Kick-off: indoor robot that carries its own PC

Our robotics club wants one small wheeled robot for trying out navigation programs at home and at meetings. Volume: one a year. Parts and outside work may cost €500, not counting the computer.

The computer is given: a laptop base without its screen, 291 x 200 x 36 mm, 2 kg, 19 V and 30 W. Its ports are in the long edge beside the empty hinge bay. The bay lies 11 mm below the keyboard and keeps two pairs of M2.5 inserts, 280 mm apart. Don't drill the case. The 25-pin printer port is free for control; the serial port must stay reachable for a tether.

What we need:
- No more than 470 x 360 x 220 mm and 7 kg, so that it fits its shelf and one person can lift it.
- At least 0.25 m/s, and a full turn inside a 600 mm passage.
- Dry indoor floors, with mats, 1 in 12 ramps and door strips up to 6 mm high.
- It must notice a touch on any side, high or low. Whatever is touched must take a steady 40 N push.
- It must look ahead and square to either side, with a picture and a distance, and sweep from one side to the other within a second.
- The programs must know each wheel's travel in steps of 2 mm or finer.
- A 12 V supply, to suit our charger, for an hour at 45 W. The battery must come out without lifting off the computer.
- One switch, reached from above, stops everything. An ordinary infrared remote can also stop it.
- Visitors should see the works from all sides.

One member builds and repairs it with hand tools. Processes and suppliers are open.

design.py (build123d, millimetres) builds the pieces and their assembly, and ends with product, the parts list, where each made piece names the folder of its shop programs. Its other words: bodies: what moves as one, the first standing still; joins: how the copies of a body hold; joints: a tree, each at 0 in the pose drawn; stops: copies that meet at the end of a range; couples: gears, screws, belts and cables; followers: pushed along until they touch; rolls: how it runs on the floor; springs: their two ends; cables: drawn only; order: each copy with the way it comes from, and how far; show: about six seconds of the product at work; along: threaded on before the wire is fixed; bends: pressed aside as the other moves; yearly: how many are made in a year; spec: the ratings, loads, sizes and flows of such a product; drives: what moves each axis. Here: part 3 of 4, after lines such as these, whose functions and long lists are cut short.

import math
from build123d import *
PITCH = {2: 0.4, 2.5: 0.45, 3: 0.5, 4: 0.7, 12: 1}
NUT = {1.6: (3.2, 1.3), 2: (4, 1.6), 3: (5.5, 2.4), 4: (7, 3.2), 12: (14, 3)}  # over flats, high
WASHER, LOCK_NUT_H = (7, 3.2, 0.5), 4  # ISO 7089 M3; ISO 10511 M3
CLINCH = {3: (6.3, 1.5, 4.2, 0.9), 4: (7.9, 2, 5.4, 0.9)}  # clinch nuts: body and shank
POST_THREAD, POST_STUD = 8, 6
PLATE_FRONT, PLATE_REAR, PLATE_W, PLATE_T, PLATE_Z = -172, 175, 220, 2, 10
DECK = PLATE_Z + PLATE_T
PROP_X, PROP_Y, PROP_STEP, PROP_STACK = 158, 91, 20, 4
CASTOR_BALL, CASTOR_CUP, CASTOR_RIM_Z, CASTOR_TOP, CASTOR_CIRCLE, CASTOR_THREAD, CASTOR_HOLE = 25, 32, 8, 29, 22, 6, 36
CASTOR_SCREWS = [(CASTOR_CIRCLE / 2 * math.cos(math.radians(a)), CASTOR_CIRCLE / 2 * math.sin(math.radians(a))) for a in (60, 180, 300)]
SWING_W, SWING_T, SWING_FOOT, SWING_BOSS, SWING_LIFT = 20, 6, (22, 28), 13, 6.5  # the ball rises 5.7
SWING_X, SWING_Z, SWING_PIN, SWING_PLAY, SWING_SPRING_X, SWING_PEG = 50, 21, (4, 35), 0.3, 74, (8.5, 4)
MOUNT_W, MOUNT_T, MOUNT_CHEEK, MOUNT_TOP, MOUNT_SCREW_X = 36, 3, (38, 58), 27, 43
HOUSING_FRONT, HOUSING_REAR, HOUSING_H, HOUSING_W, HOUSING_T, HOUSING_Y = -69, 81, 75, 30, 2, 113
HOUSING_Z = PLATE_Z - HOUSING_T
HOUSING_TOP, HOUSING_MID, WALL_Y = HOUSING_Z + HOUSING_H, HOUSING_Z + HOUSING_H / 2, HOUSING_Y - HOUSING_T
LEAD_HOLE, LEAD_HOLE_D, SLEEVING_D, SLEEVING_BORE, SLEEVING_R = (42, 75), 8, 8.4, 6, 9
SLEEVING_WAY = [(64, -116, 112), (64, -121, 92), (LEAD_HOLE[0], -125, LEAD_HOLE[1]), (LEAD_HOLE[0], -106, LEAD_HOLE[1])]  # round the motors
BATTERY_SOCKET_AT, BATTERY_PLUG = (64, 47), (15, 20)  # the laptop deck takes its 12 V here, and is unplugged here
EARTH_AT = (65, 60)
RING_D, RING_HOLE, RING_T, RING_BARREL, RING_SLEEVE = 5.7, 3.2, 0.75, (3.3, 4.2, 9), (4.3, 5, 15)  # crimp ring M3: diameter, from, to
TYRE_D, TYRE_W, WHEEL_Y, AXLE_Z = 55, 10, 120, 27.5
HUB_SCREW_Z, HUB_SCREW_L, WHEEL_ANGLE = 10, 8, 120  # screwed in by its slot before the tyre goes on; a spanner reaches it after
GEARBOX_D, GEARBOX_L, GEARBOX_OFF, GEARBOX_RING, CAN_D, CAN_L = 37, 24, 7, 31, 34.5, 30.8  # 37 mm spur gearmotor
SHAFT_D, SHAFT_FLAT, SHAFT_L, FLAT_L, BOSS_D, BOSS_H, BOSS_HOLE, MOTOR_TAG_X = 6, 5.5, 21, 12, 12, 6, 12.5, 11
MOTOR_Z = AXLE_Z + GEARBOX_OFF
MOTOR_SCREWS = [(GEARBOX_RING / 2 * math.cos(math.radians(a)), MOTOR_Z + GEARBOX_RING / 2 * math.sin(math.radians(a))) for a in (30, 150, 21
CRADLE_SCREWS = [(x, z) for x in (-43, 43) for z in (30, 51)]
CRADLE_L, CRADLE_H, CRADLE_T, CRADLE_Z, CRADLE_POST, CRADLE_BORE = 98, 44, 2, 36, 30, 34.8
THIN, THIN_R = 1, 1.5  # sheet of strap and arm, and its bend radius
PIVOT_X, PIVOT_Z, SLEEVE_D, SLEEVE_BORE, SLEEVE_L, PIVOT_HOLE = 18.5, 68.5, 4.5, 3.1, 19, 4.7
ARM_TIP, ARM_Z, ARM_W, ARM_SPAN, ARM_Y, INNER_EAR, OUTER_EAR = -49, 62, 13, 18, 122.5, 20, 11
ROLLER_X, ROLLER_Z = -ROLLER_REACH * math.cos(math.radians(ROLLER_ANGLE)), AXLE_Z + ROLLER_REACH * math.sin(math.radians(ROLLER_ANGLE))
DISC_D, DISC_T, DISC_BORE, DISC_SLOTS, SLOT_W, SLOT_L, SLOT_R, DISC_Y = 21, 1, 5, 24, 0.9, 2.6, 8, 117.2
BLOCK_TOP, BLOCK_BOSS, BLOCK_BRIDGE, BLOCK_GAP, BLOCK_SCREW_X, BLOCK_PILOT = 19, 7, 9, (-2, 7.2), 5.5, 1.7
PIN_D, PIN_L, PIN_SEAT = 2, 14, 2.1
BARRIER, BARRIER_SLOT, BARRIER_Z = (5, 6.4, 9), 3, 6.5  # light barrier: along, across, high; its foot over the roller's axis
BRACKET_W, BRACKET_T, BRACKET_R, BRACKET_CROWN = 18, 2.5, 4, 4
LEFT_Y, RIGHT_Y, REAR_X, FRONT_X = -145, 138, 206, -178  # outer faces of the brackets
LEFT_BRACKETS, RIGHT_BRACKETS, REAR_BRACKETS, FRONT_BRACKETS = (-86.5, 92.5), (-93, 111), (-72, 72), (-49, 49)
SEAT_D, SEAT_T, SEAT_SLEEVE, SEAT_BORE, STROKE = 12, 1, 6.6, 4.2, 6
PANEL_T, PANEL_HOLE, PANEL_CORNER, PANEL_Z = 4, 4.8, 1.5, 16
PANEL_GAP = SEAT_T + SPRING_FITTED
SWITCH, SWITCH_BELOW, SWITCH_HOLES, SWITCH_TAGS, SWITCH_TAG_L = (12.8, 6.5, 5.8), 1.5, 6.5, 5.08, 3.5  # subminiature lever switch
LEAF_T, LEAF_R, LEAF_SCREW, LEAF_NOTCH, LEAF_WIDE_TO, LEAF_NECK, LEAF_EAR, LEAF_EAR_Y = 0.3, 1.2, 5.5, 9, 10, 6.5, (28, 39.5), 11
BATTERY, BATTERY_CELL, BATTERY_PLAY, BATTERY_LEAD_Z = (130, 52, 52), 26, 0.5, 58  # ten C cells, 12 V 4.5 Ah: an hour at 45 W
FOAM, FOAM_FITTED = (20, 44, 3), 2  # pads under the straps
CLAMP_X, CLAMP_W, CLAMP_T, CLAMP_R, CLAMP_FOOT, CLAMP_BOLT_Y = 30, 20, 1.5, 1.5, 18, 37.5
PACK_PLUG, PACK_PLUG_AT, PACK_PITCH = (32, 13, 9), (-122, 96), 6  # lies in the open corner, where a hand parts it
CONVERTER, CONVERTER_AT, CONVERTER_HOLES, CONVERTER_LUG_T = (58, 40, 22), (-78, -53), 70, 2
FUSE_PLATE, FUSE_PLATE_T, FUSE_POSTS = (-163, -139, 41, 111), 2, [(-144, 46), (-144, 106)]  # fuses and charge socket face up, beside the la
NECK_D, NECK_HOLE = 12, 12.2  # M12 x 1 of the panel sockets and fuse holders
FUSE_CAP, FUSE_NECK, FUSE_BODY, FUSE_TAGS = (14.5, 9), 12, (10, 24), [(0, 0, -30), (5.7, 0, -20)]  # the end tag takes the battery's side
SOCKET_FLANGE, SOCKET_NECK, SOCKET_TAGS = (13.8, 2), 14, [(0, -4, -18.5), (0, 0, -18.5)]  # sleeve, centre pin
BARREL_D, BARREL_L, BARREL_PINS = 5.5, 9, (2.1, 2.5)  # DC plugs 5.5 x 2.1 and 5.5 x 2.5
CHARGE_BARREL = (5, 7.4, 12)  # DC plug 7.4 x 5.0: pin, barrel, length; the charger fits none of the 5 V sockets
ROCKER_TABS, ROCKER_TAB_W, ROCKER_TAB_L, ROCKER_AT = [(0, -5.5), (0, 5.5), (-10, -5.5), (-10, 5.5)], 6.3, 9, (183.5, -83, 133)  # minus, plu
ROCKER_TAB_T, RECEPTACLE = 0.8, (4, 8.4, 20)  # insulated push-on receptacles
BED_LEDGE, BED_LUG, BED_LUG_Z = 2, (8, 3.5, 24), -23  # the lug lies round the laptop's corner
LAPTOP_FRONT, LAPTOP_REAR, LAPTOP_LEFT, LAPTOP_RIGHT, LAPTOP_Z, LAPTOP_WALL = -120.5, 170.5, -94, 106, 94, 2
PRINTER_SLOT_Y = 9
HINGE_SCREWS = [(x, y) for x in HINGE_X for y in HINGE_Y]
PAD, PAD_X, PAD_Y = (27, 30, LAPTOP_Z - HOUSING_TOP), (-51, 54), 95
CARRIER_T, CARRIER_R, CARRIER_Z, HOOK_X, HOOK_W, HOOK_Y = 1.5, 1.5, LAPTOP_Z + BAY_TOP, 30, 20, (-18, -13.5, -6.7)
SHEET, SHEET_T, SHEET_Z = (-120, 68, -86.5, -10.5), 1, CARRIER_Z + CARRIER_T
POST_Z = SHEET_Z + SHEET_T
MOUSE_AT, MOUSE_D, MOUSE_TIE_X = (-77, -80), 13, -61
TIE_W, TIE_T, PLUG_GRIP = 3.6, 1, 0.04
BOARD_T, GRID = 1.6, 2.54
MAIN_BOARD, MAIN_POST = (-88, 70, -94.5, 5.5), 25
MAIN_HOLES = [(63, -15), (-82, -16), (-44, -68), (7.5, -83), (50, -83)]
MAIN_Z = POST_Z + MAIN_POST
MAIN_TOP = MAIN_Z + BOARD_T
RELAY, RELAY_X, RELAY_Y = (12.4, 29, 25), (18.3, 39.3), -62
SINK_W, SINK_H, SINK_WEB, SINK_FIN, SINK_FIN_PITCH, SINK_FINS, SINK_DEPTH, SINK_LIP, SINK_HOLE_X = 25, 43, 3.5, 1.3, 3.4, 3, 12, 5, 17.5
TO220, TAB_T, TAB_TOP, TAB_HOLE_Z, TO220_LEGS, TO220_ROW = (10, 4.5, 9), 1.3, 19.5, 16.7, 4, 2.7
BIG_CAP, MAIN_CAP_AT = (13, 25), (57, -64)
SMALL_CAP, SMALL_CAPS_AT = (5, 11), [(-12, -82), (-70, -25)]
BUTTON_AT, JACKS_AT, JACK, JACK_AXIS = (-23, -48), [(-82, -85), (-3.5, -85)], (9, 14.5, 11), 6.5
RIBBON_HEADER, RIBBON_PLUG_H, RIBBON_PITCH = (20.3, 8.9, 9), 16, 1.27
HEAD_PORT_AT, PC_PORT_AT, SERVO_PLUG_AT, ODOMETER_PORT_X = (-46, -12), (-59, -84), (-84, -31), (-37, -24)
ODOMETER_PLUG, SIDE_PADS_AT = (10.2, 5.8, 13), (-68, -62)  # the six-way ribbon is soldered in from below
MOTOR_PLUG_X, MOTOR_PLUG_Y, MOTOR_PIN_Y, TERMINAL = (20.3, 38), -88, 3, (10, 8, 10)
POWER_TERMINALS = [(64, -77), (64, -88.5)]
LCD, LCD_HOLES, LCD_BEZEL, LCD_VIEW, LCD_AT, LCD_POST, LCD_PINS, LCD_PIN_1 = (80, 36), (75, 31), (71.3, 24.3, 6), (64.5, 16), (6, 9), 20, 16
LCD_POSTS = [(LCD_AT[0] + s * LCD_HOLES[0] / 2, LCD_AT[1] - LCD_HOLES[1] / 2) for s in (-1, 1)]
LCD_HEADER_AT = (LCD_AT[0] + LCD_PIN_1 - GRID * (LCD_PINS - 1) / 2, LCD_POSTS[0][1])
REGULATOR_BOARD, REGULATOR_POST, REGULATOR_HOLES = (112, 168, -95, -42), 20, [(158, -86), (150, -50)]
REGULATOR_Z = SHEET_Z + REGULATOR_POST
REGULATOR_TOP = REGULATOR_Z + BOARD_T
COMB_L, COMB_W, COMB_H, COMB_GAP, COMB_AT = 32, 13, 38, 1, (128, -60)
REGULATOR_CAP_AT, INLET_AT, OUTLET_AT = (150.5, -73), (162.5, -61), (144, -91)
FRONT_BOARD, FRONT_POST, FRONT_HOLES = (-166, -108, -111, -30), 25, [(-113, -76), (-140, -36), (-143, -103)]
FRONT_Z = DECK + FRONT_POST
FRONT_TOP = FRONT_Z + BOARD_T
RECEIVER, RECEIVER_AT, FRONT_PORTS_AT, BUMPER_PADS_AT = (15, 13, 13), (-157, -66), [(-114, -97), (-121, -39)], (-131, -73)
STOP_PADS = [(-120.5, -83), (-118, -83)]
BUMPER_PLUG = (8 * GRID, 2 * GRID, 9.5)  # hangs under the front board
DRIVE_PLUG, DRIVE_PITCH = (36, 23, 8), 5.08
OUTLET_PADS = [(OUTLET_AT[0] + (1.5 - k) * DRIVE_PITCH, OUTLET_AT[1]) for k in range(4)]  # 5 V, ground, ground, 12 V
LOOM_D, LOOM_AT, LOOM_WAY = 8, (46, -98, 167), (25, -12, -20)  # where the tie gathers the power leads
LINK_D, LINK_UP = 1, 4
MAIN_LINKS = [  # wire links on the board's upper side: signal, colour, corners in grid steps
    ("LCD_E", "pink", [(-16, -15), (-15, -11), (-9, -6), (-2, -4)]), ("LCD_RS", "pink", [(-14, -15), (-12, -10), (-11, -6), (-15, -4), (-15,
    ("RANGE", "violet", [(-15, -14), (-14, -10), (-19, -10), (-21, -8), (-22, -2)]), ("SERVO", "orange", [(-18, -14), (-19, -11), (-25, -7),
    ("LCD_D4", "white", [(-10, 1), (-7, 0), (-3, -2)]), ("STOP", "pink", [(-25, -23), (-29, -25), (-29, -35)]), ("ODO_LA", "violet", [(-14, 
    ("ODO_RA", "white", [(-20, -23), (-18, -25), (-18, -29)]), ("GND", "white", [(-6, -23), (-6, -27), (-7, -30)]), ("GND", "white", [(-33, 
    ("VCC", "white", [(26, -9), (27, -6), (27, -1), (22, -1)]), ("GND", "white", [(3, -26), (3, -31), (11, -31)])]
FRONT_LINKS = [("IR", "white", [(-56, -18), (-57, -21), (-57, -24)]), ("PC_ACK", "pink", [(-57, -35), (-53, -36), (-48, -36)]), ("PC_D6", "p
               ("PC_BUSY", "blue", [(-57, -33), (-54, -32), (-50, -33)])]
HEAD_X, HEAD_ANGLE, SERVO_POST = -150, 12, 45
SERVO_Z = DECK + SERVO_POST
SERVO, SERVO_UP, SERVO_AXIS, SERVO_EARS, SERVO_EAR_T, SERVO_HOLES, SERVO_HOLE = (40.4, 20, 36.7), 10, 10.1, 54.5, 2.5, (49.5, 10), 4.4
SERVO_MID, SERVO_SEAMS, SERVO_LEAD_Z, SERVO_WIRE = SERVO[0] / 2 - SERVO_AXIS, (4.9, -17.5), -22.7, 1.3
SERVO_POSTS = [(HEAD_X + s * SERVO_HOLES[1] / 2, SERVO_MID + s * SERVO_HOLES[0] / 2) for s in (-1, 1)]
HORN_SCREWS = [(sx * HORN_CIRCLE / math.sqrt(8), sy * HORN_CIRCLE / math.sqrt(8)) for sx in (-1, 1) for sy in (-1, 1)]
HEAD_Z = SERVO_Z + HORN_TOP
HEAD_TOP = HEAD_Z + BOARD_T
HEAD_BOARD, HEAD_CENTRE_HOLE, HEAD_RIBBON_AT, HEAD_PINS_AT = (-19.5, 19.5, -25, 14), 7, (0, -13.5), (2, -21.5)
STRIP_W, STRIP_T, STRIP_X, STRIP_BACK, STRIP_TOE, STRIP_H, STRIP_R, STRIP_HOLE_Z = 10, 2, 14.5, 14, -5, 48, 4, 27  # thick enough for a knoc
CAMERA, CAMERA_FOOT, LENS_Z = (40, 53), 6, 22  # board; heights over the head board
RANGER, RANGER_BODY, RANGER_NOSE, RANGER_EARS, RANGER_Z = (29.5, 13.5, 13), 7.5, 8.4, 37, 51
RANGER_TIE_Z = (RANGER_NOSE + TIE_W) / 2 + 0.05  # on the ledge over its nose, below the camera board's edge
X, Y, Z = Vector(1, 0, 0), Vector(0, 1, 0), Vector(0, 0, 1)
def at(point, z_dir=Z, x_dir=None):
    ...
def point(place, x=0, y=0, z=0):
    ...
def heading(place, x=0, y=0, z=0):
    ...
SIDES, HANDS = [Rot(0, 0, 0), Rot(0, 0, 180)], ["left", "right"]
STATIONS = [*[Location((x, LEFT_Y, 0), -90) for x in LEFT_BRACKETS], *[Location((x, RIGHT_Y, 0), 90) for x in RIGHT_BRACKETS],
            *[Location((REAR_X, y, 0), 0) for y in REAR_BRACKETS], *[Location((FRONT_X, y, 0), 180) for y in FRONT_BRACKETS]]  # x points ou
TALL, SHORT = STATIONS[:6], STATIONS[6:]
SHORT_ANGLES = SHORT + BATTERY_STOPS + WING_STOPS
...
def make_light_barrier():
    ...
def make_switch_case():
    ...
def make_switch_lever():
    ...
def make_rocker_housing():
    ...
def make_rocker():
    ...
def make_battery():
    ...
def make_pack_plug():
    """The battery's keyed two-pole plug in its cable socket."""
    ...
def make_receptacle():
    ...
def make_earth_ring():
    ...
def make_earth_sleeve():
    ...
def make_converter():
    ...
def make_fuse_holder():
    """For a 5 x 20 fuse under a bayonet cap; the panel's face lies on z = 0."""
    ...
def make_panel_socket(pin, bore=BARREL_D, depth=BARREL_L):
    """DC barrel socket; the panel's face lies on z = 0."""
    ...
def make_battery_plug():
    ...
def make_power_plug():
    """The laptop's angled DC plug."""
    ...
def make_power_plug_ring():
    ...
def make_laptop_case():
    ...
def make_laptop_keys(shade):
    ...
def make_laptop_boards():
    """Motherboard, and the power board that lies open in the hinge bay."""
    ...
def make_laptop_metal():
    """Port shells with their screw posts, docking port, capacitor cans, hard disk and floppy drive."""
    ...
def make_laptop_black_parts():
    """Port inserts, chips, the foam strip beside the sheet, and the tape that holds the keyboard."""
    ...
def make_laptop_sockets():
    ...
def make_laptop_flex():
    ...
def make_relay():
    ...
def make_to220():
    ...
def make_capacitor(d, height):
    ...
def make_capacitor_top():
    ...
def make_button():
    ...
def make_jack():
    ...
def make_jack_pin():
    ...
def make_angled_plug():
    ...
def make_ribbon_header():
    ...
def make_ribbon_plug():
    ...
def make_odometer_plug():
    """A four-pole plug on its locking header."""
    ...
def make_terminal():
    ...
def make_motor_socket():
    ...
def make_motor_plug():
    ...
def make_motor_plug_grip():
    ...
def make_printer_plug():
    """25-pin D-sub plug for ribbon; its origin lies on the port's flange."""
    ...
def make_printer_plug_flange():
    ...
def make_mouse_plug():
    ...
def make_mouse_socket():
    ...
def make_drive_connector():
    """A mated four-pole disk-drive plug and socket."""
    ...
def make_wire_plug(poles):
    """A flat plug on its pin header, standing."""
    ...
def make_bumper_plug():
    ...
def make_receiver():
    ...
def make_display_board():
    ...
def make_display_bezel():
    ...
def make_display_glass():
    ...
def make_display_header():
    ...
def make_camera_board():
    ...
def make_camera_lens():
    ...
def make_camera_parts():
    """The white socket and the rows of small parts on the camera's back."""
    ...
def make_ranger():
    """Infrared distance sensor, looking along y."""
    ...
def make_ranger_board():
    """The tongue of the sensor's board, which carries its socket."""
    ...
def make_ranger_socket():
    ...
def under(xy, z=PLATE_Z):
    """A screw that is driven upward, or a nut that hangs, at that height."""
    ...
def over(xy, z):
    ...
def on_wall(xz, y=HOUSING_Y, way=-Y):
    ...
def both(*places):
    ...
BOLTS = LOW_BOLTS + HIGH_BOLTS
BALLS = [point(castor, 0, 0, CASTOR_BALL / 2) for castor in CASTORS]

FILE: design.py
NUT_SEATS = [bolt * Pos(0, 0, -BRACKET_T - LEAF_T * (len(TALL) <= k < len(STATIONS))) for k, bolt in enumerate(BOLTS)]  # the front nuts bear on the leaves
SWITCH_SCREWS = [switch * Pos(s * SWITCH_HOLES / 2, 0, 0) for switch in SWITCHES for s in (-1, 1)]
CARRIER_NUTS = MAIN_HOLES + REGULATOR_HOLES
PANEL_SEATS = [bolt * Pos(0, 0, PANEL_GAP + PANEL_T) for bolt in BOLTS]
ROLLER = at((ROLLER_X, -DISC_Y, ROLLER_Z), Y, X)
HEAD_FRAME = HEAD * Pos(0, 0, HEAD_TOP)
RANGER_PLACE = HEAD_FRAME * Pos(0, STRIP_BACK + BOARD_T, RANGER_Z)
SERVO_PLUG = at((*SERVO_PLUG_AT, MAIN_TOP + GRID / 2), -X, Y) * Pos(0, 0, -3)
DISPLAY_Z = MAIN_TOP + LCD_POST
BIG_CAPS = [Pos(*MAIN_CAP_AT, MAIN_TOP), Pos(*REGULATOR_CAP_AT, REGULATOR_TOP)]
MOTOR_PLUGS = [Pos(x, MOTOR_PLUG_Y, MAIN_TOP) for x in MOTOR_PLUG_X]
POWER_PARTS = TRANSISTORS + REGULATORS
BATTERY_PLUG_PLACE = BATTERY_SOCKET * Pos(0, 0, SOCKET_FLANGE[1])
SLEEVING_TIES = [at((LEAD_HOLE[0], TIE_W / 2 + 1 - WALL_Y, LEAD_HOLE[1]), -Z, Y),
                 Location(Plane(Vector(SLEEVING_WAY[1]) * 0.6 + Vector(SLEEVING_WAY[2]) * 0.4, x_dir=Vector(SLEEVING_WAY[2]) - SLEEVING_WAY[1],
                                z_dir=(Vector(SLEEVING_WAY[2]) - SLEEVING_WAY[1]).cross(-Z)))]

if __name__ == "__main__":
    housing, cradle, gearmotor, shaft, wheel, tyre = make_drive_housing(), make_motor_cradle(), make_gearmotor(), make_gearmotor_shaft(), make_wheel_centre(), make_tyre()
    castor_cup, castor_ball, castor_arm, castor_mount, castor_pin = make_castor_cup(), make_castor_ball(), make_castor_arm(), make_castor_mount(), make_dowel(*SWING_PIN)
    battery_strap, foam, pad, fuse_holder, receptacle = make_battery_strap(), make_battery_pad(), make_laptop_pad(), make_fuse_holder(), make_receptacle()
    strap, arm, sleeve, fork, roller, disc = make_odometer_strap(), make_odometer_arm(), make_pivot_sleeve(), make_odometer_block(), make_odometer_roller(), make_odometer_disc()
    pin, barrier, band, hub_screw = make_dowel(PIN_D, PIN_L), make_light_barrier(), make_elastic_band(), make_hub_screw()
    tall_bracket, short_bracket, seat, spring = make_tall_bracket(), make_short_bracket(), make_spring_seat(), make_bumper_spring()
    leaf, switch_case, lever, jack_pin = make_switch_leaf(), make_switch_case(), make_switch_lever(), make_jack_pin()
    sleeving_tie = make_cable_tie(SLEEVING_D, SLEEVING_D, SLEEVING_D / 2 - 0.01)
    driver_sink, regulator_sink, to220, relay, strip = make_driver_sink(), make_regulator_sink(), make_to220(), make_relay(), make_head_strip()
    big_cap, cap_top, small_cap, jack, terminal = make_capacitor(*BIG_CAP), make_capacitor_top(), make_capacitor(*SMALL_CAP), make_jack(), make_terminal()
    header, ribbon_plug, motor_socket, motor_plug, connector = make_ribbon_header(), make_ribbon_plug(), make_motor_socket(), make_motor_plug(), make_drive_connector()
    pan = {size: make_pan_screw(*size) for size in [(1.6, 8), (2, 3), (2, 6), (2.2, 9.5), (2.5, 6), (2.9, 9.5), (3, 5), (3, 6), (3, 8), (3, 10), (3, 25)]}
    slotted = {size: make_slotted_screw(*size) for size in [(3, 8), (4, 25)]}
    button = {size: make_button_screw(*size) for size in [(3, 8), (4, 6), (4, 16)]}
    sunk_screw, small_sunk_screw, wafer_screw = make_sunk_screw(4, 10), make_sunk_screw(3, 8), make_wafer_screw()
    clinch_nut = {d: make_clinch_nut(d) for d in CLINCH}
    nut = {d: make_nut(d) for d in NUT}
    post = {length: make_standoff(3, length) for length in (PROP_STEP, FRONT_POST, CRADLE_POST, SERVO_POST)}
    stud = {length: make_standoff(3, length, stud=True) for length in (PROP_STEP, MAIN_POST)}
    display_post, grip, washer = make_standoff(2.5, LCD_POST), make_motor_plug_grip(), make_washer()

    assembly = Compound(children=[
        Pos(0, 0, PLATE_Z) * make_base_plate(),  # Base plate-1
        *[place * castor_mount for place in CASTORS],  # Castor mount
        *[under(xy) * pan[2.9, 9.5] for xy in MOUNT_HOLES],  # Mount screw
        CASTORS[0] * Pos(SWING_SPRING_X, 0, DECK + MOUNT_T) * make_front_castor_spring(),  # Front castor spring-1
        CASTORS[1] * Pos(SWING_SPRING_X, 0, DECK + MOUNT_T) * make_rear_castor_spring(),  # Rear castor spring-1
        *[place * castor_arm for place in CASTORS],  # Castor arm
        *[place * at((SWING_X, -SWING_PIN[1] / 2, SWING_Z), Y) * castor_pin for place in CASTORS],  # Castor pin
        *[place * Pos(*xy, CASTOR_TOP + SWING_T) * pan[3, 10] for place in CASTORS for xy in CASTOR_SCREWS],  # Castor screw
        *[place * castor_cup for place in CASTORS],  # Castor cup
        *[Pos(middle) * castor_ball for middle in BALLS],  # Castor ball
        *[place * housing for place in both(on_wall((0, HOUSING_MID), way=Y))],  # Drive housing
        *[under(xy, HOUSING_Z) * sunk_screw for xy in HOUSING_SCREWS],  # Housing screw
        *[over(xy, DECK) * nut[4] for xy in HOUSING_SCREWS],  # Housing nut
        *[place * gearmotor for place in MOTORS],  # Gearmotor
        *[place * Pos(0, 0, WALL_Y - WHEEL_Y) * shaft for place in WHEELS],  # Gearmotor shaft
        *[place * pan[3, 5] for place in both(*map(on_wall, MOTOR_SCREWS))],  # Motor screw
        *[place * post[CRADLE_POST] for place in both(*[on_wall(xz, WALL_Y, Y) for xz in CRADLE_SCREWS])],  # Cradle post
        *[place * slotted[3, 8] for place in both(*map(on_wall, CRADLE_SCREWS))],  # Wall screw
        *[place * cradle for place in both(on_wall((0, 0), WALL_Y - CRADLE_POST - CRADLE_T))],  # Motor cradle
        *[place * pan[3, 8] for place in both(*[on_wall(xz, WALL_Y - CRADLE_POST - CRADLE_T, Y) for xz in CRADLE_SCREWS])],  # Cradle screw
        BATTERY_SOCKET * make_panel_socket(BARREL_PINS[1]),  # Battery socket-1
        BATTERY_PLUG_PLACE * make_battery_plug(),  # Battery plug-1
        at(point(BATTERY_PLUG_PLACE, 0, 0, 12), X, Y) * Rot(-40, 0, 0) * make_cable_tie(BATTERY_PLUG[0], BATTERY_PLUG[0], BATTERY_PLUG[0] / 2 - 0.01),  # Socket tie-1
        *[place * Pos(0, 0, -t - NUT[NECK_D][1]) * nut[NECK_D] for place, t in [(BATTERY_SOCKET, HOUSING_T), *[(p, FUSE_PLATE_T) for p in (*FUSES, CHARGE_SOCKET)]]],  # Socket nut
        Pos(0, 0, 0) * make_sleeving(),  # Sleeving-1
        *[place * sleeving_tie for place in SLEEVING_TIES],  # Sleeving tie
        on_wall(EARTH_AT) * slotted[3, 8],  # Earth screw-1
        on_wall(EARTH_AT, WALL_Y, Y) * washer,  # Earth washer-1
        EARTH_RING * make_earth_ring(),  # Earth ring-1
        EARTH_RING * make_earth_sleeve(),  # Earth sleeve-1
        EARTH_RING * Pos(0, 0, RING_T) * make_lock_nut(),  # Earth nut-1
        *[place * wheel for place in WHEELS],  # Wheel centre
        *[place * tyre for place in WHEELS],  # Tyre
        *[place * at((0, SHAFT_FLAT - SHAFT_D / 2 + HUB_SCREW_L, HUB_SCREW_Z), Y) * hub_screw for place in WHEELS],  # Hub screw
        *[place * strap for place in both(Location((PIVOT_X, -HOUSING_Y, HOUSING_TOP), 90))],  # Odometer strap
        *[place * arm for place in both(Pos(PIVOT_X, -ARM_Y, ARM_Z))],  # Odometer arm
        *[place * sleeve for place in both(on_wall((PIVOT_X, PIVOT_Z)))],  # Pivot sleeve
        *[place * pan[3, 25] for place in both(on_wall((PIVOT_X, PIVOT_Z), HOUSING_Y + SLEEVE_L + THIN))],  # Pivot screw
        *[place * nut[3] for place in both(on_wall((PIVOT_X, PIVOT_Z), WALL_Y, Y))],  # Pivot nut
        *[place * fork for place in both(Pos(ROLLER_X, -ARM_Y, ROLLER_Z))],  # Odometer block
        *[place * pan[2.2, 9.5] for place in both(*[Pos(ROLLER_X + s * BLOCK_SCREW_X, -ARM_Y, ARM_Z + THIN) for s in (-1, 1)])],  # Block screw
        *[place * roller for place in both(ROLLER)],  # Odometer roller
        *[place * disc for place in both(ROLLER)],  # Odometer disc
        *[place * pin for place in both(on_wall((ROLLER_X, ROLLER_Z), ARM_Y - ARM_SPAN / 2))],  # Roller pin
        *[place * barrier for place in both(Pos(ROLLER_X, DISC_T / 2 - DISC_Y, ROLLER_Z + BARRIER_Z))],  # Light barrier
        *[side * band for side in SIDES],  # Elastic band
        *[place * Pos(0, 0, DECK) * tall_bracket for place in TALL],  # Tall bracket
        *[place * Pos(0, 0, DECK) * short_bracket for place in SHORT_ANGLES],  # Short bracket
        *[under(xy) * button[4, 16] for xy in FOOT_BOLTS],  # Foot screw
        *[under(xy) * sunk_screw for xy in SUNK_BOLTS],  # Sunk foot screw
        *[over(xy, DECK + BRACKET_T) * nut[4] for xy in FOOT_BOLTS + SUNK_BOLTS],  # Foot nut
        *[place * seat for place in BOLTS],  # Spring seat
        *[place * Pos(0, 0, SEAT_T) * spring for place in BOLTS],  # Bumper spring
        *[place * slotted[4, 25] for place in PANEL_SEATS],  # Bumper bolt
        *[place * Pos(0, 0, -NUT[4][1]) * nut[4] for place in NUT_SEATS],  # Bumper nut
        *[place * leaf for place in LEAVES],  # Switch leaf
        *[place * under((0, s * LEAF_SCREW), -LEAF_T) * pan[2, 3] for place in LEAVES for s in (-1, 1)],  # Leaf screw
        *[place * Pos(0, 0, SWITCH[2] + LEAF_T) * pan[1.6, 8] for place in SWITCH_SCREWS],  # Switch screw
        *[place * Pos(0, 0, -NUT[1.6][1]) * nut[1.6] for place in SWITCH_SCREWS],  # Switch nut
        *[place * switch_case for place in SWITCHES],  # Switch
        *[place * lever for place in SWITCHES],  # Switch lever
        on_wall((0, 0), PANEL_GAP - LEFT_Y) * make_left_panel(),  # Left panel-1
        on_wall((0, 0), -RIGHT_Y - PANEL_GAP - PANEL_T) * make_right_panel(),  # Right panel-1
        at((REAR_X + PANEL_GAP, 0, 0), X, Y) * make_rear_panel(),  # Rear panel-1
        at((FRONT_X - PANEL_GAP, 0, 0), -X, -Y) * make_front_panel(),  # Front panel-1
        Pos(0, 0, DECK) * make_battery(),  # Battery-1
        *[Location((s * CLAMP_X, 0, DECK), 90) * battery_strap for s in (-1, 1)],  # Battery strap
        *[Pos(s * CLAMP_X, 0, DECK + BATTERY[2] + FOAM_FITTED - FOAM[2]) * foam for s in (-1, 1)],  # Battery pad
        *[over(xy, DECK + CLAMP_T) * clinch_nut[4] for xy in CLAMP_SCREWS],  # Strap nut
        *[under(xy) * button[4, 6] for xy in CLAMP_SCREWS],  # Strap screw
        over(PACK_PLUG_AT, DECK) * make_pack_plug(),  # Pack plug-1
        over(CONVERTER_AT, DECK) * make_converter(),  # Converter-1
        *[under(xy) * button[3, 8] for xy in SUPPLY_SCREWS],  # Supply screw
        *[over(xy, DECK + CONVERTER_LUG_T) * nut[3] for xy in SUPPLY_SCREWS],  # Plate nut
        *[over(xy, DECK) * post[SERVO_POST] for xy in FUSE_POSTS],  # Fuse post
        Pos(0, 0, SERVO_Z) * make_fuse_plate(),  # Fuse plate-1
        *[over(xy, FUSE_TOP) * pan[3, 8] for xy in FUSE_POSTS],  # Fuse plate screw
        FUSES[0] * fuse_holder,  # Fuse holder-1
        FUSES[1] * fuse_holder,  # Charge fuse holder-1
        CHARGE_SOCKET * make_panel_socket(*CHARGE_BARREL),  # Charge socket-1
        *[over(xy, DECK) * post[PROP_STEP] for xy in PROPS],  # Prop foot
        *[over(xy, DECK + k * PROP_STEP) * stud[PROP_STEP] for k in range(1, PROP_STACK) for xy in PROPS],  # Prop
        *[over(xy, DECK) * post[SERVO_POST] for xy in SERVO_POSTS],  # Servo post
        *[over(xy, DECK) * post[FRONT_POST] for xy in FRONT_HOLES],  # Front post
        *[under(xy) * button[3, 8] for xy in DECK_POSTS],  # Post screw
        *[under(xy) * small_sunk_screw for xy in SERVO_POSTS],  # Servo post screw
        SERVO_PLACE * make_servo_case(),  # Servo-1
        *[over(xy, SERVO_Z + SERVO_EAR_T) * washer for xy in SERVO_POSTS],  # Servo washer
        *[over(xy, SERVO_Z + SERVO_EAR_T + WASHER[2]) * pan[3, 8] for xy in SERVO_POSTS],  # Servo screw
        HEAD * Pos(0, 0, SERVO_Z) * make_servo_output(),  # Servo output-1
        HEAD * Pos(0, 0, SERVO_Z) * make_servo_horn(),  # Servo horn-1
        HEAD * Pos(0, 0, HEAD_Z) * pan[3, 5],  # Spline screw-1
        HEAD * Pos(0, 0, HEAD_Z) * make_head_board(),  # Head board-1
        *[HEAD_FRAME * Pos(*xy) * pan[3, 5] for xy in HORN_SCREWS],  # Horn screw
        *[HEAD_FRAME * Location((s * STRIP_X, 0, 0), 90) * strip for s in (-1, 1)],  # Head strip
        *[HEAD_FRAME * Pos(s * STRIP_X, 0, STRIP_T) * pan[2, 6] for s in (-1, 1)],  # Strip screw
        *[HEAD_FRAME * under((s * STRIP_X, 0), -BOARD_T) * nut[2] for s in (-1, 1)],  # Strip nut
        HEAD_FRAME * make_camera_board(),  # Camera board-1
        HEAD_FRAME * make_camera_lens(),  # Camera lens-1
        HEAD_FRAME * make_camera_parts(),  # Camera parts-1
        *[HEAD_FRAME * at((s * STRIP_X, STRIP_BACK - STRIP_T, STRIP_HOLE_Z), -Y) * pan[2, 6] for s in (-1, 1)],  # Camera screw
        *[HEAD_FRAME * at((s * STRIP_X, STRIP_BACK + BOARD_T, STRIP_HOLE_Z), Y) * nut[2] for s in (-1, 1)],  # Camera nut
        RANGER_PLACE * make_ranger(),  # Ranger-1
        RANGER_PLACE * make_ranger_socket(),  # Ranger socket-1
        RANGER_PLACE * make_ranger_board(),  # Ranger board-1
        RANGER_PLACE * at((0, (RANGER_BODY - BOARD_T) / 2, RANGER_TIE_Z), -Y, Z) * make_cable_tie(CAMERA[0], RANGER_BODY + BOARD_T, 0.05),  # Ranger tie-1
        HEAD_FRAME * Pos(*HEAD_PINS_AT) * make_wire_plug(5),  # Sensor plug-1
        Pos(0, 0, FRONT_Z) * make_front_board(),  # Front board-1
        over(RECEIVER_AT, FRONT_TOP) * make_receiver(),  # Infrared receiver-1
        over(BUMPER_PADS_AT, FRONT_Z) * make_bumper_plug(),  # Bumper plug-1
        *[place * pad for place in both(*[Pos(x, -PAD_Y, HOUSING_TOP) for x in PAD_X])],  # Laptop pad
        *[under(xy, HOUSING_TOP - HOUSING_T) * pan[2.9, 9.5] for xy in PAD_SCREWS],  # Pad screw
        LAPTOP * make_laptop_case(),  # Laptop case-1
        LAPTOP * make_laptop_keys("light"),  # Laptop letter keys-1
        LAPTOP * make_laptop_keys("dark"),  # Laptop control keys-1
        LAPTOP * make_laptop_boards(),  # Laptop boards-1
        LAPTOP * make_laptop_metal(),  # Laptop ports and drives-1
        LAPTOP * make_laptop_black_parts(),  # Laptop chips and inserts-1
        LAPTOP * make_laptop_sockets(),  # Laptop sockets-1
        LAPTOP * make_laptop_flex(),  # Laptop flex-1
        PRINTER_PLUG * make_printer_plug(),  # Printer plug-1
        PRINTER_PLUG * make_printer_plug_flange(),  # Printer plug flange-1
        POWER_PLUG * make_power_plug(),  # Power plug-1
        POWER_PLUG * make_power_plug_ring(),  # Power plug ring-1
        Pos(0, 0, CARRIER_Z) * make_board_carrier(),  # Board carrier-1
        *[under(xy, CARRIER_Z) * clinch_nut[3] for xy in CARRIER_NUTS],  # Carrier nut
        *[over(xy, SHEET_Z) * wafer_screw for xy in HINGE_SCREWS],  # Carrier screw
        Pos(0, 0, SHEET_Z) * make_insulating_sheet(),  # Insulating sheet-1
        Pos(0, 0, POST_Z) * make_tape(),  # Tape-1
        MOUSE * make_mouse_plug(),  # Mouse plug-1
        MOUSE * make_mouse_socket(),  # Mouse socket-1
        Pos(MOUSE_TIE_X, MOUSE_AT[1], SHEET_Z + (MOUSE_D + SHEET_T) / 2) * make_cable_tie(MOUSE_D, MOUSE_D + SHEET_T, 0.1),  # Mouse tie-1
        *[over(xy, POST_Z) * stud[MAIN_POST] for xy in MAIN_HOLES],  # Main post
        *[over(xy, SHEET_Z) * stud[REGULATOR_POST] for xy in REGULATOR_HOLES],  # Regulator post
        Pos(0, 0, MAIN_Z) * make_main_board(),  # Main board-1
        Pos(0, 0, REGULATOR_Z) * make_regulator_board(),  # Regulator board-1
        *[over(xy, z) * pan[3, 6] for holes, z in ((FRONT_HOLES, FRONT_TOP), (MAIN_HOLES, MAIN_TOP), (REGULATOR_HOLES, REGULATOR_TOP)) for xy in holes],  # Board screw
        *[place * driver_sink for place in DRIVE_SINKS],  # Driver sink
        *[place * regulator_sink for place in COMBS],  # Regulator sink
        *[place * to220 for place in TRANSISTORS],  # Motor transistor
        *[place * to220 for place in REGULATORS],  # Regulator
        *[place * at((0, -TAB_T, TAB_HOLE_Z), -Y) * pan[3, 5] for place in POWER_PARTS],  # Tab screw
        *[Pos(x, RELAY_Y, MAIN_TOP) * relay for x in RELAY_X],  # Relay
        *[place * big_cap for place in BIG_CAPS],  # Large capacitor
        *[place * Pos(0, 0, BIG_CAP[1]) * cap_top for place in BIG_CAPS],  # Capacitor top
        *[over(xy, MAIN_TOP) * small_cap for xy in SMALL_CAPS_AT],  # Small capacitor
        over(BUTTON_AT, MAIN_TOP) * make_button(),  # Reset button-1
        *[over(xy, MAIN_TOP) * jack for xy in JACKS_AT],  # Jack
        *[over(xy, MAIN_TOP) * jack_pin for xy in JACKS_AT],  # Jack pin
        Pos(ODOMETER_PORT_X[1], PC_PORT_AT[1], MAIN_TOP) * make_odometer_plug(),  # Odometer plug-1
        ANGLED_PLUG * make_angled_plug(),  # Angled plug-1
        SERVO_PLUG * make_wire_plug(3),  # Servo plug-1
        *[place * header for place in RIBBON_PORTS],  # Ribbon header
        *[place * ribbon_plug for place in RIBBON_PORTS],  # Ribbon plug
        *[place * terminal for place in TERMINALS],  # Terminal
        *[place * motor_socket for place in MOTOR_PLUGS],  # Motor socket
        *[place * motor_plug for place in MOTOR_PLUGS],  # Motor plug
        *[place * grip for place in MOTOR_PLUGS],  # Motor plug grip
        *[over(xy, MAIN_TOP) * display_post for xy in LCD_POSTS],  # Display post
        *[place * pan[2.5, 6] for place in [under(xy, MAIN_Z) for xy in LCD_POSTS] + [over(xy, DISPLAY_Z + BOARD_T) for xy in LCD_POSTS]],  # Display screw
        over(LCD_HEADER_AT, MAIN_TOP) * make_display_header(),  # Display header-1
        over(LCD_AT, DISPLAY_Z) * make_display_board(),  # Display board-1
        over(LCD_AT, DISPLAY_Z + BOARD_T) * make_display_bezel(),  # Display bezel-1
        over(LCD_AT, DISPLAY_Z + BOARD_T) * make_display_glass(),  # Display glass-1
        *[place * connector for place in DRIVE_CONNECTORS],  # Drive connector
        Pos(PLATE_REAR + 9, REAR_BRACKETS[0], DECK + BRACKET_T / 2) * make_cable_tie(BRACKET_W, BRACKET_T, 0.05),  # Bracket tie-1
        LOOM_TIE * make_cable_tie(LOOM_D, LOOM_D, LOOM_D / 2 - 0.01),  # Loom tie-1
        Pos(ROCKER_AT) * make_switch_bed(),  # Switch bed-1
        Pos(LAPTOP_REAR - BED_LUG[0] / 2, LAPTOP_LEFT - TIE_T - 0.2 - BED_LUG[1] / 2, ROCKER_AT[2] + BED_LUG_Z) * make_cable_tie(*BED_LUG[1:], 0.05),  # Corner tie-1
        ROCKER_PLACE * make_rocker_housing(),  # Main switch-1
        ROCKER_PLACE * make_rocker(),  # Rocker-1
        *[place * receptacle for place in RECEPTACLES],  # Receptacle
    ])


# ---- Wiring
def lead(d, finish, corners, radius=12, body="frame", carried=0):
    """One wire along straights with rounded corners; its first few points may be carried by a moving body."""
    corners = [Vector(c) for c in corners]
    legs = [b - a for a, b in zip(corners, corners[1:])]
    half_turns = [0, *[math.tan(math.radians(a.get_angle(b)) / 2) for a, b in zip(legs, legs[1:])], 0]
    room = [leg.length / max(half_turns[k] + half_turns[k + 1], 1e-6) for k, leg in enumerate(legs)]
    through = [(corners[0], legs[0])]
    for k in range(1, len(legs)):
        cut = min(radius, room[k - 1], room[k]) * half_turns[k]
        for spot, leg in ((corners[k] - legs[k - 1].normalized() * cut, legs[k - 1]), (corners[k] + legs[k].normalized() * cut, legs[k])):
            if min((spot - through[-1][0]).length, (spot - corners[-1]).length) > 1.5:
                through.append((spot, leg))
    through.append((corners[-1], legs[-1]))
    return {"d": d, "finish": finish, "through": [[body if k < carried else "frame", list(spot), list(leg.normalized())] for k, (spot, leg) in enumerate(through)]}


def strands(d, finishes, stations, pitch=None, **more):
    """Wires side by side. stations: a corner of the middle line, and the way across from the first wire to the last."""
    offsets = [(k - (len(finishes) - 1) / 2) * (pitch or d) for k in range(len(finishes))]
    return [lead(d, finish, [Vector(spot) + Vector(across).normalized() * offset for spot, across in stations], **more) for finish, offset in zip(finishes, offsets)]


def ribbon(ways, stations, **more):
    return strands(RIBBON_PITCH, [BLUE] + [RIBBON_GREY] * (ways - 1), stations, **more)


def turned(side, stations):
    return [(point(side, *spot), heading(side, *across)) for spot, across in stations]


RED, BLACK, YELLOW, WHITE, BLUE, BROWN = "#d42a22 plastic", "black plastic", "#e2c030 plastic", "white plastic", "#2b8be0 plastic", "#54433f plastic"
ORANGE, PINK, VIOLET, RIBBON_GREY = "#e8822a plastic", "#e0507a plastic", "#a488d0 plastic", "#b2b3a8 plastic"
DISK_POWER = [RED, BLACK, BLACK, YELLOW]
PLUG_TOP = MAIN_TOP + RIBBON_PLUG_H
PACK_MINUS, PACK_PLUS = [Vector(PACK_PLUG_AT[0] - PACK_PLUG[0] / 2, PACK_PLUG_AT[1] + s * PACK_PITCH / 2, DECK + PACK_PLUG[2] / 2) for s in (1, -1)]
(MAIN_FUSE_IN, MAIN_FUSE_OUT), (CHARGE_FUSE_IN, CHARGE_FUSE_OUT) = [[point(fuse, *tag) for tag in FUSE_TAGS] for fuse in FUSES]
(CHARGE_MINUS, CHARGE_PLUS), (SOCKET_MINUS, SOCKET_PLUS) = [[point(socket, *tag) for tag in SOCKET_TAGS] for socket in (CHARGE_SOCKET, BATTERY_SOCKET)]


def printer_ways(first, last, up=0):
    """The middle of those ways in the printer plug's slot. Way 1 lies at +x; odd ways are pins 1 to 13, even ways pins 14 to 25."""
    return point(PRINTER_PLUG, (13 - (first + last) / 2) * RIBBON_PITCH, -PRINTER_SLOT_Y, up)

def converter_lead(y, out=0):
    return Vector(CONVERTER_AT[0] + CONVERTER[0] / 2 + out, CONVERTER_AT[1] + y, DECK + 12)


def connector_end(k, end, out=0):
    """The wire entry of a disk-drive connector, or a corner in line with it."""
    return point(DRIVE_CONNECTORS[k], end * (DRIVE_PLUG[0] / 2 + out)), heading(DRIVE_CONNECTORS[k], 0, 1)


def rocker_tab(k, beyond=0):
    """The end of a tab's receptacle, or a corner below it."""
    return point(RECEPTACLES[k], 0, 0, -RECEPTACLE[2] - beyond)


def switch_wires(k, way):
    """The pair from a bumper switch's common and open tags, down its bracket and over the plate to the front board."""
    switch, inward = SWITCHES[k], heading(STATIONS[k], -1)
    tags, along = point(switch, 0, -SWITCH_BELOW - SWITCH_TAG_L, SWITCH[2] / 2), heading(switch, 1)
    pad = Vector(BUMPER_PADS_AT[0] + (k - 3.5) * GRID, BUMPER_PADS_AT[1], FRONT_Z - BUMPER_PLUG[2])
    low = [Vector(*xy, 19.5 + 1.2 * (k % 4)) for xy in way] + [Vector(pad.X, pad.Y, 19.5 + 1.2 * (k % 4))]
    wires = []
    for s in (-1, 1):
        start, shift = tags + along * (SWITCH_TAGS * (s - 1) / 2), Vector(0.4 * s, 0.4 * s, 0)
        wires.append(lead(1.1, WHITE, [start, start + inward * 7, *[spot + shift for spot in low[:-1]], low[-1] + Y * s * GRID / 2, pad + Y * s * GRID / 2], radius=6,
                          body=f"switch {k + 1}", carried=2))
    return wires


def motor_wire(k, s, finish):
    """From one pole of a motor plug through the sleeving to the motor's tag."""
    x, beside = MOTOR_PLUG_X[k] + s * GRID, [Vector(2 * k - 1, s * y, s * z) * 1.15 for y, z in ((1, 0), (1, 0), (0.7, -0.7), (0, -1))]
    sleeved = [Vector(spot) + shift for spot, shift in zip(SLEEVING_WAY, beside)]
    tag_x, tag_y = s * MOTOR_TAG_X, (2 * k - 1) * (WALL_Y - GEARBOX_L - CAN_L - 6)
    inside = [(tag_x, -38, 68), (tag_x, -38, MOTOR_Z)] if k == 0 else [(tag_x, -30, 80), (tag_x, 38, 80), (tag_x, 38, MOTOR_Z)]
    return lead(2.2, finish, [(x, MOTOR_PLUG_Y - 17, MAIN_TOP + 4), (x, -118, MAIN_TOP + 4), (x + 12 + s * 1.3, -113 - s, 134), sleeved[0] + Vector(0, 3, 12), *sleeved[1:3],
                              sleeved[3] + Y * 10, *inside, (tag_x, tag_y, MOTOR_Z)], radius=SLEEVING_R)


def link(colour, steps, z):
    """A wire that leaves the board at one grid hole and enters it at another."""
    spots = [Vector(i * GRID, j * GRID, z) for i, j in steps]
    return lead(LINK_D, {"pink": PINK, "violet": VIOLET, "orange": ORANGE, "white": WHITE, "blue": BLUE}[colour], [spots[0], *[spot + Z * LINK_UP for spot in spots], spots[-1]], radius=6)


def binding(finish, foot, depth, height):
    side = depth / 2 + 1.2
    return lead(LINK_D, finish, [foot + Vector(0, y, z) for y, z in ((-side, 0), (-side, height + 1), (side, height + 1), (side, 0))], radius=3)


LEFT_WAY, RIGHT_WAY = [(90, -62), (62, -30), (-113, -30)], [(120, 71), (50, 71), (48, 30), (-98, 30), (-99, -29), (-113, -29)]  # along the battery's sides
SWITCH_WAYS = [[(-101, -124)], [(107, -124), (107, -84), *LEFT_WAY], [(-84, 122), (-85, 74), (-100, 40), (-100, -28), (-113, -28)], [(126, 120), *RIGHT_WAY],
               [(190, -84), (106, -84), *LEFT_WAY], [(190, 84), (135, 84), *RIGHT_WAY], [(-163, -78)], [(-168, 70), (-168, -30)]]
PLUG_END = point(BATTERY_PLUG_PLACE, 0, 0, BATTERY_PLUG[1])
FEED_WAY = [PLUG_END + Vector(9.5, 3, 3), PLUG_END + Vector(9.5, 11, 3), (84, -120, 52), (118, -112, 58), (134, -82, 84), (156, -82, 72), (*ROCKER_AT[:2], 64), Vector(*ROCKER_AT[:2], 84)]
SIDE_WAY = [((*SIDE_PADS_AT, MAIN_Z), X), ((*SIDE_PADS_AT, 139), X), ((-62, -90, 139), X), ((-42, -97, 131), (0.6, 0.4, 0.7))]  # the six-way ribbon, up to where it splits
MOUSE_WAY = [point(MOUSE, 0, 0, -38), (-126, -80, 128), (-126, -88, 104)]
ODOMETER_LEAD = [((ROLLER_X, -114.3, ROLLER_Z + BARRIER_Z + BARRIER[2]), X), ((ROLLER_X, -114.3, 68), (1, 0, -1)), ((-2, -114.3, 70), (1, 0, -1)), ((-2, -114.3, 87), X), ((-2, -72, 87), X)]
ODOMETER_WAYS = [  # under the laptop, up its side behind the six-way ribbon, and on to the main board
    [((-76, -76, 89), Y), ((-85, -88, 89), (-1, 0.5, 0)), ((-85, -96, 89), -X), ((-85, -96, 141), -X), ((-78, -80, 142), (-0.7, 0.7, 0)),
     ((ODOMETER_PORT_X[0], PC_PORT_AT[1], 142), Y), ((ODOMETER_PORT_X[0], PC_PORT_AT[1], MAIN_Z), Y)],
    [((-72, -60, 88), Y), ((-85, -84, 87), (-1, 0.5, 0)), ((-85, -97.5, 87), -X), ((-85, -97.5, 144), -X), ((-78, -88, 144), (-0.7, 0.7, 0)), ((-44, -88, 144), Y),
     ((-37, -100, 144), X), ((-31, -97, 164), X),
     ((ODOMETER_PORT_X[1], PC_PORT_AT[1], 172), X), ((ODOMETER_PORT_X[1], PC_PORT_AT[1], MAIN_TOP + ODOMETER_PLUG[2] - 2), X)]]

# Rails. 12 V: battery, 4.5 Ah, 8 A at most, through an 8 A fuse, the housing's plug and both poles of the rocker, which stops everything; 1 mm2 leads.
#   The charge socket has its own 2 A fuse; the main board's thin 12 V tracks have a 0.5 A resettable one, and its controller measures the battery.
#   19 V, 1.6 A for the laptop's DC plug: converter, on the switched 12 V, cutting off under 10 V. 5 V, 1.5 A for servo, head, odometers and front board: two L7805
#   on the regulator board, by the red disk-drive lead. 5 V for controller and display alone, which take 40 mA: L78L05, 0.1 A, on the main board.
# Wheel motors, 2 A at stall: one 8 A relay (direction) and one IRLZ44N (speed) each, by the blue and brown pairs. With the relay thrown and the
#   IRLZ44N off, the freewheel diode shorts the turning motor and brakes it.
# Servo, 1 A at stall: its three-wire lead from the main board. Camera and ranger: the head ribbon and the black leads.
# Odometers: four wires each to the main board. Bumper switches: white pairs to the front board, which takes 5 V from the angled plug,
#   and whose stop line reaches the controller by the mouse lead and the six-way ribbon.
# Printer plug: ways 1 to 10 (strobe, error) and 11 to 14 (D4, D5) go to the main board, ways 15 to 24 (D6, D7, ack, busy, paper end) to the front board.
CABLES = [
    *ribbon(10, [(point(RIBBON_PORTS[4], 0, 0, RIBBON_PLUG_H), heading(HEAD, -1)), (point(RIBBON_PORTS[4], 0, 0, 26), heading(HEAD, -1)), ((-130, -12, 160), (-1, 0.5, 0.3)),
                 ((-92, -11, 192), (-0.1, 1, 0.1)), ((*HEAD_PORT_AT, 180), Y), ((*HEAD_PORT_AT, PLUG_TOP), Y)], radius=45, body="head", carried=2),
    *ribbon(10, [((PC_PORT_AT[0], PC_PORT_AT[1] - 3.25, PLUG_TOP - 3), -X), ((PC_PORT_AT[0], -101, PLUG_TOP - 3), -X), ((-45, -108, 148), (-0.6, -0.6, -0.5)),
                 ((-10, -104, 146), (-0.6, -0.6, -0.5)), (printer_ways(1, 10, 20), -X), (printer_ways(1, 10, -4), -X)], radius=20),
    *strands(RIBBON_PITCH, [RIBBON_GREY] * 4, [*[(Vector(spot) - Vector(across).normalized() * RIBBON_PITCH, across) for spot, across in SIDE_WAY],
                                               (printer_ways(11, 14, 18), (1, 0, 0.6)), (printer_ways(11, 14, 9), X), (printer_ways(11, 14, -4), X)], radius=15),
    *strands(RIBBON_PITCH, [RIBBON_GREY, BLUE], [*[(Vector(spot) + Vector(across).normalized() * 2 * RIBBON_PITCH, across) for spot, across in SIDE_WAY],
                                                 ((-12, -93, 134), Z), ((-10, MOUSE_AT[1], MOUSE.position.Z), Z), (point(MOUSE, 0, 0, 53), Z)], radius=8),
    *ribbon(10, [(printer_ways(15, 24, 4), X), (printer_ways(15, 24, -13), X), ((-23, -108, 88), X), ((-11, -121, 108), X), ((-8, -141, 93), X), ((-21, -141, 71), (0.7, -0.3, -0.7)),
                 ((-48, -141, 63), (0, -0.7, -0.7)), ((-72, -126, 61), (-0.5, -0.8, -0.3)), ((-92, FRONT_PORTS_AT[0][1], FRONT_TOP + 13), -Y),
                 ((FRONT_PORTS_AT[0][0] + 3.25, FRONT_PORTS_AT[0][1], FRONT_TOP + 13), -Y)], radius=35),
    # three wires for each pole of the angled plug, on ways 1 to 6 of the front board's header
    *ribbon(6, [(point(ANGLED_PLUG, 0, -24, -2), X), (point(ANGLED_PLUG, -2, -33, -4), X), ((-93, -114, 112), X), ((-99, -106, 82), X), ((FRONT_PORTS_AT[1][0] + 2, -52, 76), X),
                *[(point(RIBBON_PORTS[3], -2 * RIBBON_PITCH, 0, z), X) for z in (30, RIBBON_PLUG_H)]], radius=15),
    *strands(SERVO_WIRE, [WHITE, RED, BLACK], [((HEAD_X, -SERVO_AXIS, SERVO_Z + SERVO_LEAD_Z), X), ((HEAD_X + 3, -23, SERVO_Z + SERVO_LEAD_Z), X), ((-137, -27, 60), X), ((-126, -36, 92), Y),
                                        ((-124, -33, 138), Y), ((-110, SERVO_PLUG_AT[1], MAIN_TOP + GRID / 2), Y), (point(SERVO_PLUG, 0, 0, 14), Y)]),
    *strands(1.2, [BLACK] * 4, [(point(HEAD_FRAME, *xyz), heading(HEAD, 1))
                                for xyz in [(0, 12, 47), (0, 12, 56), (-14, 4, 58), (-23, -4, 42), (-8, -21.5, 29), (0, -21.5, 22), (0, -21.5, 14)]], body="head", carried=99),
    *strands(1.2, [BLACK] * 3, [(point(HEAD_FRAME, *xyz), heading(HEAD, 1))
                                for xyz in [(0, 17.6, 63.5), (0, 8, 63.5), (-15, 1, 60), (-23, -7, 44), (-5, -23, 31), (5, -21.5, 22), (5, -21.5, 14)]], body="head", carried=99),
    *[wire for k, way in enumerate(SWITCH_WAYS) for wire in switch_wires(k, way)],
    *[wire for side, hand, way, finishes in zip(SIDES, HANDS, ODOMETER_WAYS, ([RIBBON_GREY] * 4, [RED, BLACK, BLACK, BLUE]))
      for wire in strands(1, finishes, [*turned(side, [(spot, tuple(across)) for spot, across in ODOMETER_LEAD]), *way], radius=6, body=f"{hand} odometer", carried=4)],
    *[motor_wire(k, s, finish) for k in (0, 1) for s, finish in ((-1, BLUE), (1, BROWN))],
    *[lead(2.1, finish, [(POWER_TERMINALS[0][0], y, MAIN_TOP + TERMINAL[2] - 3), (POWER_TERMINALS[0][0], y, 164), (44, -92 + 2.2 * k, 169 + k), (17 + k, -84 + 2 * k, 187),
                         (11 + k, -98 + 2.2 * k, 167 + k),
                         *[point(LOOM_TIE, x, 2.2 * (1.5 - k) * 0.8, k % 2 * 2 - 1) for x in (-7, 4)], point(DRIVE_CONNECTORS[0], -DRIVE_PLUG[0] / 2 - 4, (k - 1.5) * DRIVE_PITCH),
                         point(DRIVE_CONNECTORS[0], -DRIVE_PLUG[0] / 2, (k - 1.5) * DRIVE_PITCH)], radius=14)
      for k, (finish, y) in enumerate(zip(DISK_POWER, sorted(y + s * GRID for _, y in POWER_TERMINALS for s in (-1, 1))))],
    *[lead(2.1, finish, [*[spot + across * (k - 1.5) * DRIVE_PITCH for spot, across in (connector_end(0, 1), connector_end(0, 1, 12 + k))], (92, -112 + 2 * k, 104 + k),
                         (62 + 2 * k, -103 - k, 104 + 2.4 * k), (58 + 2 * k, -112 - 2 * k, 124 - 2 * k),
                         *[spot + across * (k - 1.5) * DRIVE_PITCH for spot, across in (connector_end(1, -1, 14), connector_end(1, -1))]], radius=10) for k, finish in enumerate(DISK_POWER)],
    # each core keeps its pole through both connectors: red, 5 V, is pole 1
    *[lead(2.1, finish, [*[spot + across * (k - 1.5) * DRIVE_PITCH for spot, across in (connector_end(1, 1), connector_end(1, 1, 9))], (160 - 3 * k, -104 - k, 150 - 3 * k),
                         (x + 6, -103, 128), (x, y, 128), (x, y, REGULATOR_Z)], radius=10) for k, (finish, (x, y)) in enumerate(zip(DISK_POWER, OUTLET_PADS))],
    # the rocker's switched side feeds the regulator board and the converter
    *[lead(2, finish, [rocker_tab(2 + k), rocker_tab(2 + k, 8 + 3 * k), (182, INLET_AT[1] + 2 * k + 1, 84), (182, INLET_AT[1] + 2 * k + 1, REGULATOR_TOP + 4),
                       (INLET_AT[0] + 1, INLET_AT[1] + (2 * k - 1) * GRID, REGULATOR_TOP + 4)], radius=6) for k, finish in ((1, BROWN), (0, BLUE))],
    lead(6, WHITE, [(182, INLET_AT[1] + 2, 92), (182, INLET_AT[1] + 2, REGULATOR_TOP - 3)]),  # their sheath
    *[lead(2, finish, [rocker_tab(2 + k), rocker_tab(2 + k, 6), (172, -80, 88 - 3 * k), (150, -50 + 3 * k, 84), (-30, -46 + 3 * k, 84), converter_lead(9 + 4 * k, 8),
                       converter_lead(9 + 4 * k)], radius=8) for k, finish in ((1, RED), (0, BLACK))],
    lead(3, BLACK, [converter_lead(-12), converter_lead(-12, 9), (-44, -68, 50), (-95, -80, 87), point(POWER_PLUG, 0, -9, -21), point(POWER_PLUG, 0, -9, -12)], radius=9),  # two cores, 19 V
    # battery to its plug; from there plus through the main fuse, minus straight, to the housing's socket
    *strands(2, [RED, BLACK], [((-BATTERY[0] / 2, 0, BATTERY_LEAD_Z), Y), ((-84, 0, BATTERY_LEAD_Z), (1, 1, 0)), ((-94, 60, 42), X), ((-94, PACK_PLUG_AT[1], PACK_PLUS.Z + 2), (1, 1, 0)),
                               ((PACK_PLUG_AT[0] + PACK_PLUG[0] / 2, PACK_PLUG_AT[1], PACK_PLUS.Z), Y)], pitch=PACK_PITCH, radius=8),
    lead(2, RED, [PACK_PLUS, PACK_PLUS - X * 8, (-146, 64, 17), MAIN_FUSE_IN - Z * 8, MAIN_FUSE_IN], radius=6),
    lead(2, RED, [MAIN_FUSE_OUT, MAIN_FUSE_OUT + X * 7, (-132, 58, 50), (-100, 40, 72), (50, -20, 73), (66, -66, 60), SOCKET_PLUS + Y * 10, SOCKET_PLUS]),
    lead(2, BLACK, [PACK_MINUS, PACK_MINUS - X * 8, (-143, 92, 30), (-130, 62, 50), (-99, 43, 72), (52, -18, 73), (69, -64, 60), SOCKET_MINUS + Y * 10, SOCKET_MINUS], radius=8),
    # charge socket, through its fuse
    lead(1.5, RED, [MAIN_FUSE_IN, MAIN_FUSE_IN - Z * 6, CHARGE_FUSE_IN - Z * 6, CHARGE_FUSE_IN], radius=5),
    lead(1.5, RED, [CHARGE_FUSE_OUT, CHARGE_FUSE_OUT + X * 4, (-144, 86, 34), CHARGE_PLUS - Z * 7, CHARGE_PLUS], radius=5),
    lead(1.5, BLACK, [CHARGE_MINUS, CHARGE_MINUS - Z * 14, PACK_MINUS - X * 12, PACK_MINUS], radius=5),
    # from the housing's plug to the rocker's battery side: the sheath, and the two cores at each of its ends
    lead(4, WHITE, FEED_WAY, radius=14),
    *[lead(1.8, finish, [FEED_WAY[-1] - Z * 4, FEED_WAY[-1] + Z * 3, rocker_tab(k, 4), rocker_tab(k)], radius=6) for k, finish in ((0, BLUE), (1, BROWN))],
    *strands(1.8, [BLUE, BROWN], [(PLUG_END + Y * 3, Z), (PLUG_END - Y * 6, Z), (FEED_WAY[0] - Y * 9, Z), (FEED_WAY[0] + Y * 3, Z)], radius=5),
    # the frame is bonded to the battery's minus
    lead(1.5, BLACK, [*[point(EARTH_RING, x, 0, RING_BARREL[0] / 2) for x in (RING_BARREL[2], 22)], (44, -100, 62), (56, -86, 56), SOCKET_MINUS + Y * 9, SOCKET_MINUS], radius=5),
    # the mouse lead: its sheath, and the pair that carries the stop line from the front board
    lead(3.5, RIBBON_GREY, MOUSE_WAY, radius=8),
    *strands(1, [WHITE] * 2, [*[(spot, Y) for spot in MOUSE_WAY], ((-122, -104, 104), Z), ((-99, -108, 146), X), ((-112, -112, 104), X), ((-112, -104, 84), X),
                              *[(((STOP_PADS[0][0] + STOP_PADS[1][0]) / 2, STOP_PADS[0][1], z), X) for z in (66, FRONT_TOP)]], pitch=1.4, radius=8),
    *[link(colour, steps, z) for links, z in ((MAIN_LINKS, MAIN_TOP), (FRONT_LINKS, FRONT_TOP)) for _, colour, steps in links],
    # binding wires hold the heat sinks down
    *[binding(finish, point(sink, SINK_FIN_PITCH - 1), SINK_DEPTH, SINK_H) for finish, sink in zip((ORANGE, YELLOW), DRIVE_SINKS)],
    binding(ORANGE, Vector(COMB_AT[0] - COMB_W + 2, COMB_AT[1], REGULATOR_TOP), COMB_L, COMB_H),
]


# ---- The product
def copies(name, *numbers):
    return [f"{name}-{n}" for n in numbers]


def upto(name, count):
    return copies(name, *range(1, count + 1))


def made(folder, material, finish, **more):
    return {"folder": folder, "material": material, "finish": finish, **more}


def bought(name, material, finish, grams, **more):
    return {"bought": name, "material": material, "finish": finish, "grams": grams, **more}


def thread(d, start, end, male=False):
    return {"male": male, "d": d, "pitch": PITCH[d], "from": list(start), "to": list(end)}


def slotted_screw(d, length):
    return bought(f"slotted cheese head screw ISO 1207 M{d} x {length}", "steel", "zinc steel", round(0.006 * d * d * (length + 2 * d), 1),
                  threads=[thread(d, (0, 0, 0), (0, 0, -length), True)])


def standoff(d, length, stud=False):
    lower = thread(d, (0, 0, 0), (0, 0, -POST_STUD), True) if stud else thread(d, (0, 0, 0), (0, 0, POST_THREAD))
    return bought(f"hexagon standoff M{d} x {length}, {'male' if stud else 'female'}-female, brass", "brass", "nickel", round(0.19 * length, 1),
                  threads=[lower, thread(d, (0, 0, length), (0, 0, length - POST_THREAD))])


def standard(name, *pieces):
    return {piece: {"bought": name} for piece in pieces}


SHEET_ALLOY, STEEL, NYLON_WHITE, BOARD_TAN = "aluminium 5052-H32", "structural steel S355", "#f0eef4 plastic", "#b5832a plastic"
GEARMOTOR, CASTOR = "gear motor 37 mm, 12 V, 100 rpm, 0.35 N m", "ball castor 25, plastic ball on rollers, three M3, 5 kg"
HOBBY_SERVO, LEVER_SWITCH = "hobby servo standard 40 g, plastic gears, 0.4 N m", "subminiature microswitch with lever, 13 x 6, 1 A, light action 0.25 N"
ROCKER_SWITCH, LCD_MODULE = "rectangular rocker switch 31 x 25, cut-out 28.5 x 22, 2-pole, 16 A", "character LCD module 1602, 16 x 2, 80 x 36, 5 V"
LAPTOP_UNIT, CAMERA_UNIT, RANGER_UNIT = "laptop base without screen, 19 V 30 W", "serial camera module, 5 V 0.2 A", "infrared distance sensor GP2D12, 5 V"
CAPACITOR_UNIT, MOTOR_PLUG_UNIT, CABLE_TIE = "electrolytic capacitor 2200 uF 25 V, 13 x 25", "terminal plug, 2 poles, 5.08 mm, 12 A", "cable tie 3.6 x 140, nylon"
RING_TERMINAL, PRINTER_PLUG_UNIT = "crimp ring terminal M3, red, 0.5-1.5 mm2", "D-sub plug for ribbon, 25 poles"
JACK_UNIT, POWER_PLUG_UNIT = "DC barrel socket for boards 5.5 x 2.1, 24 V 2.5 A", "angled DC barrel plug 5.5 x 2.5, 24 V 5 A"
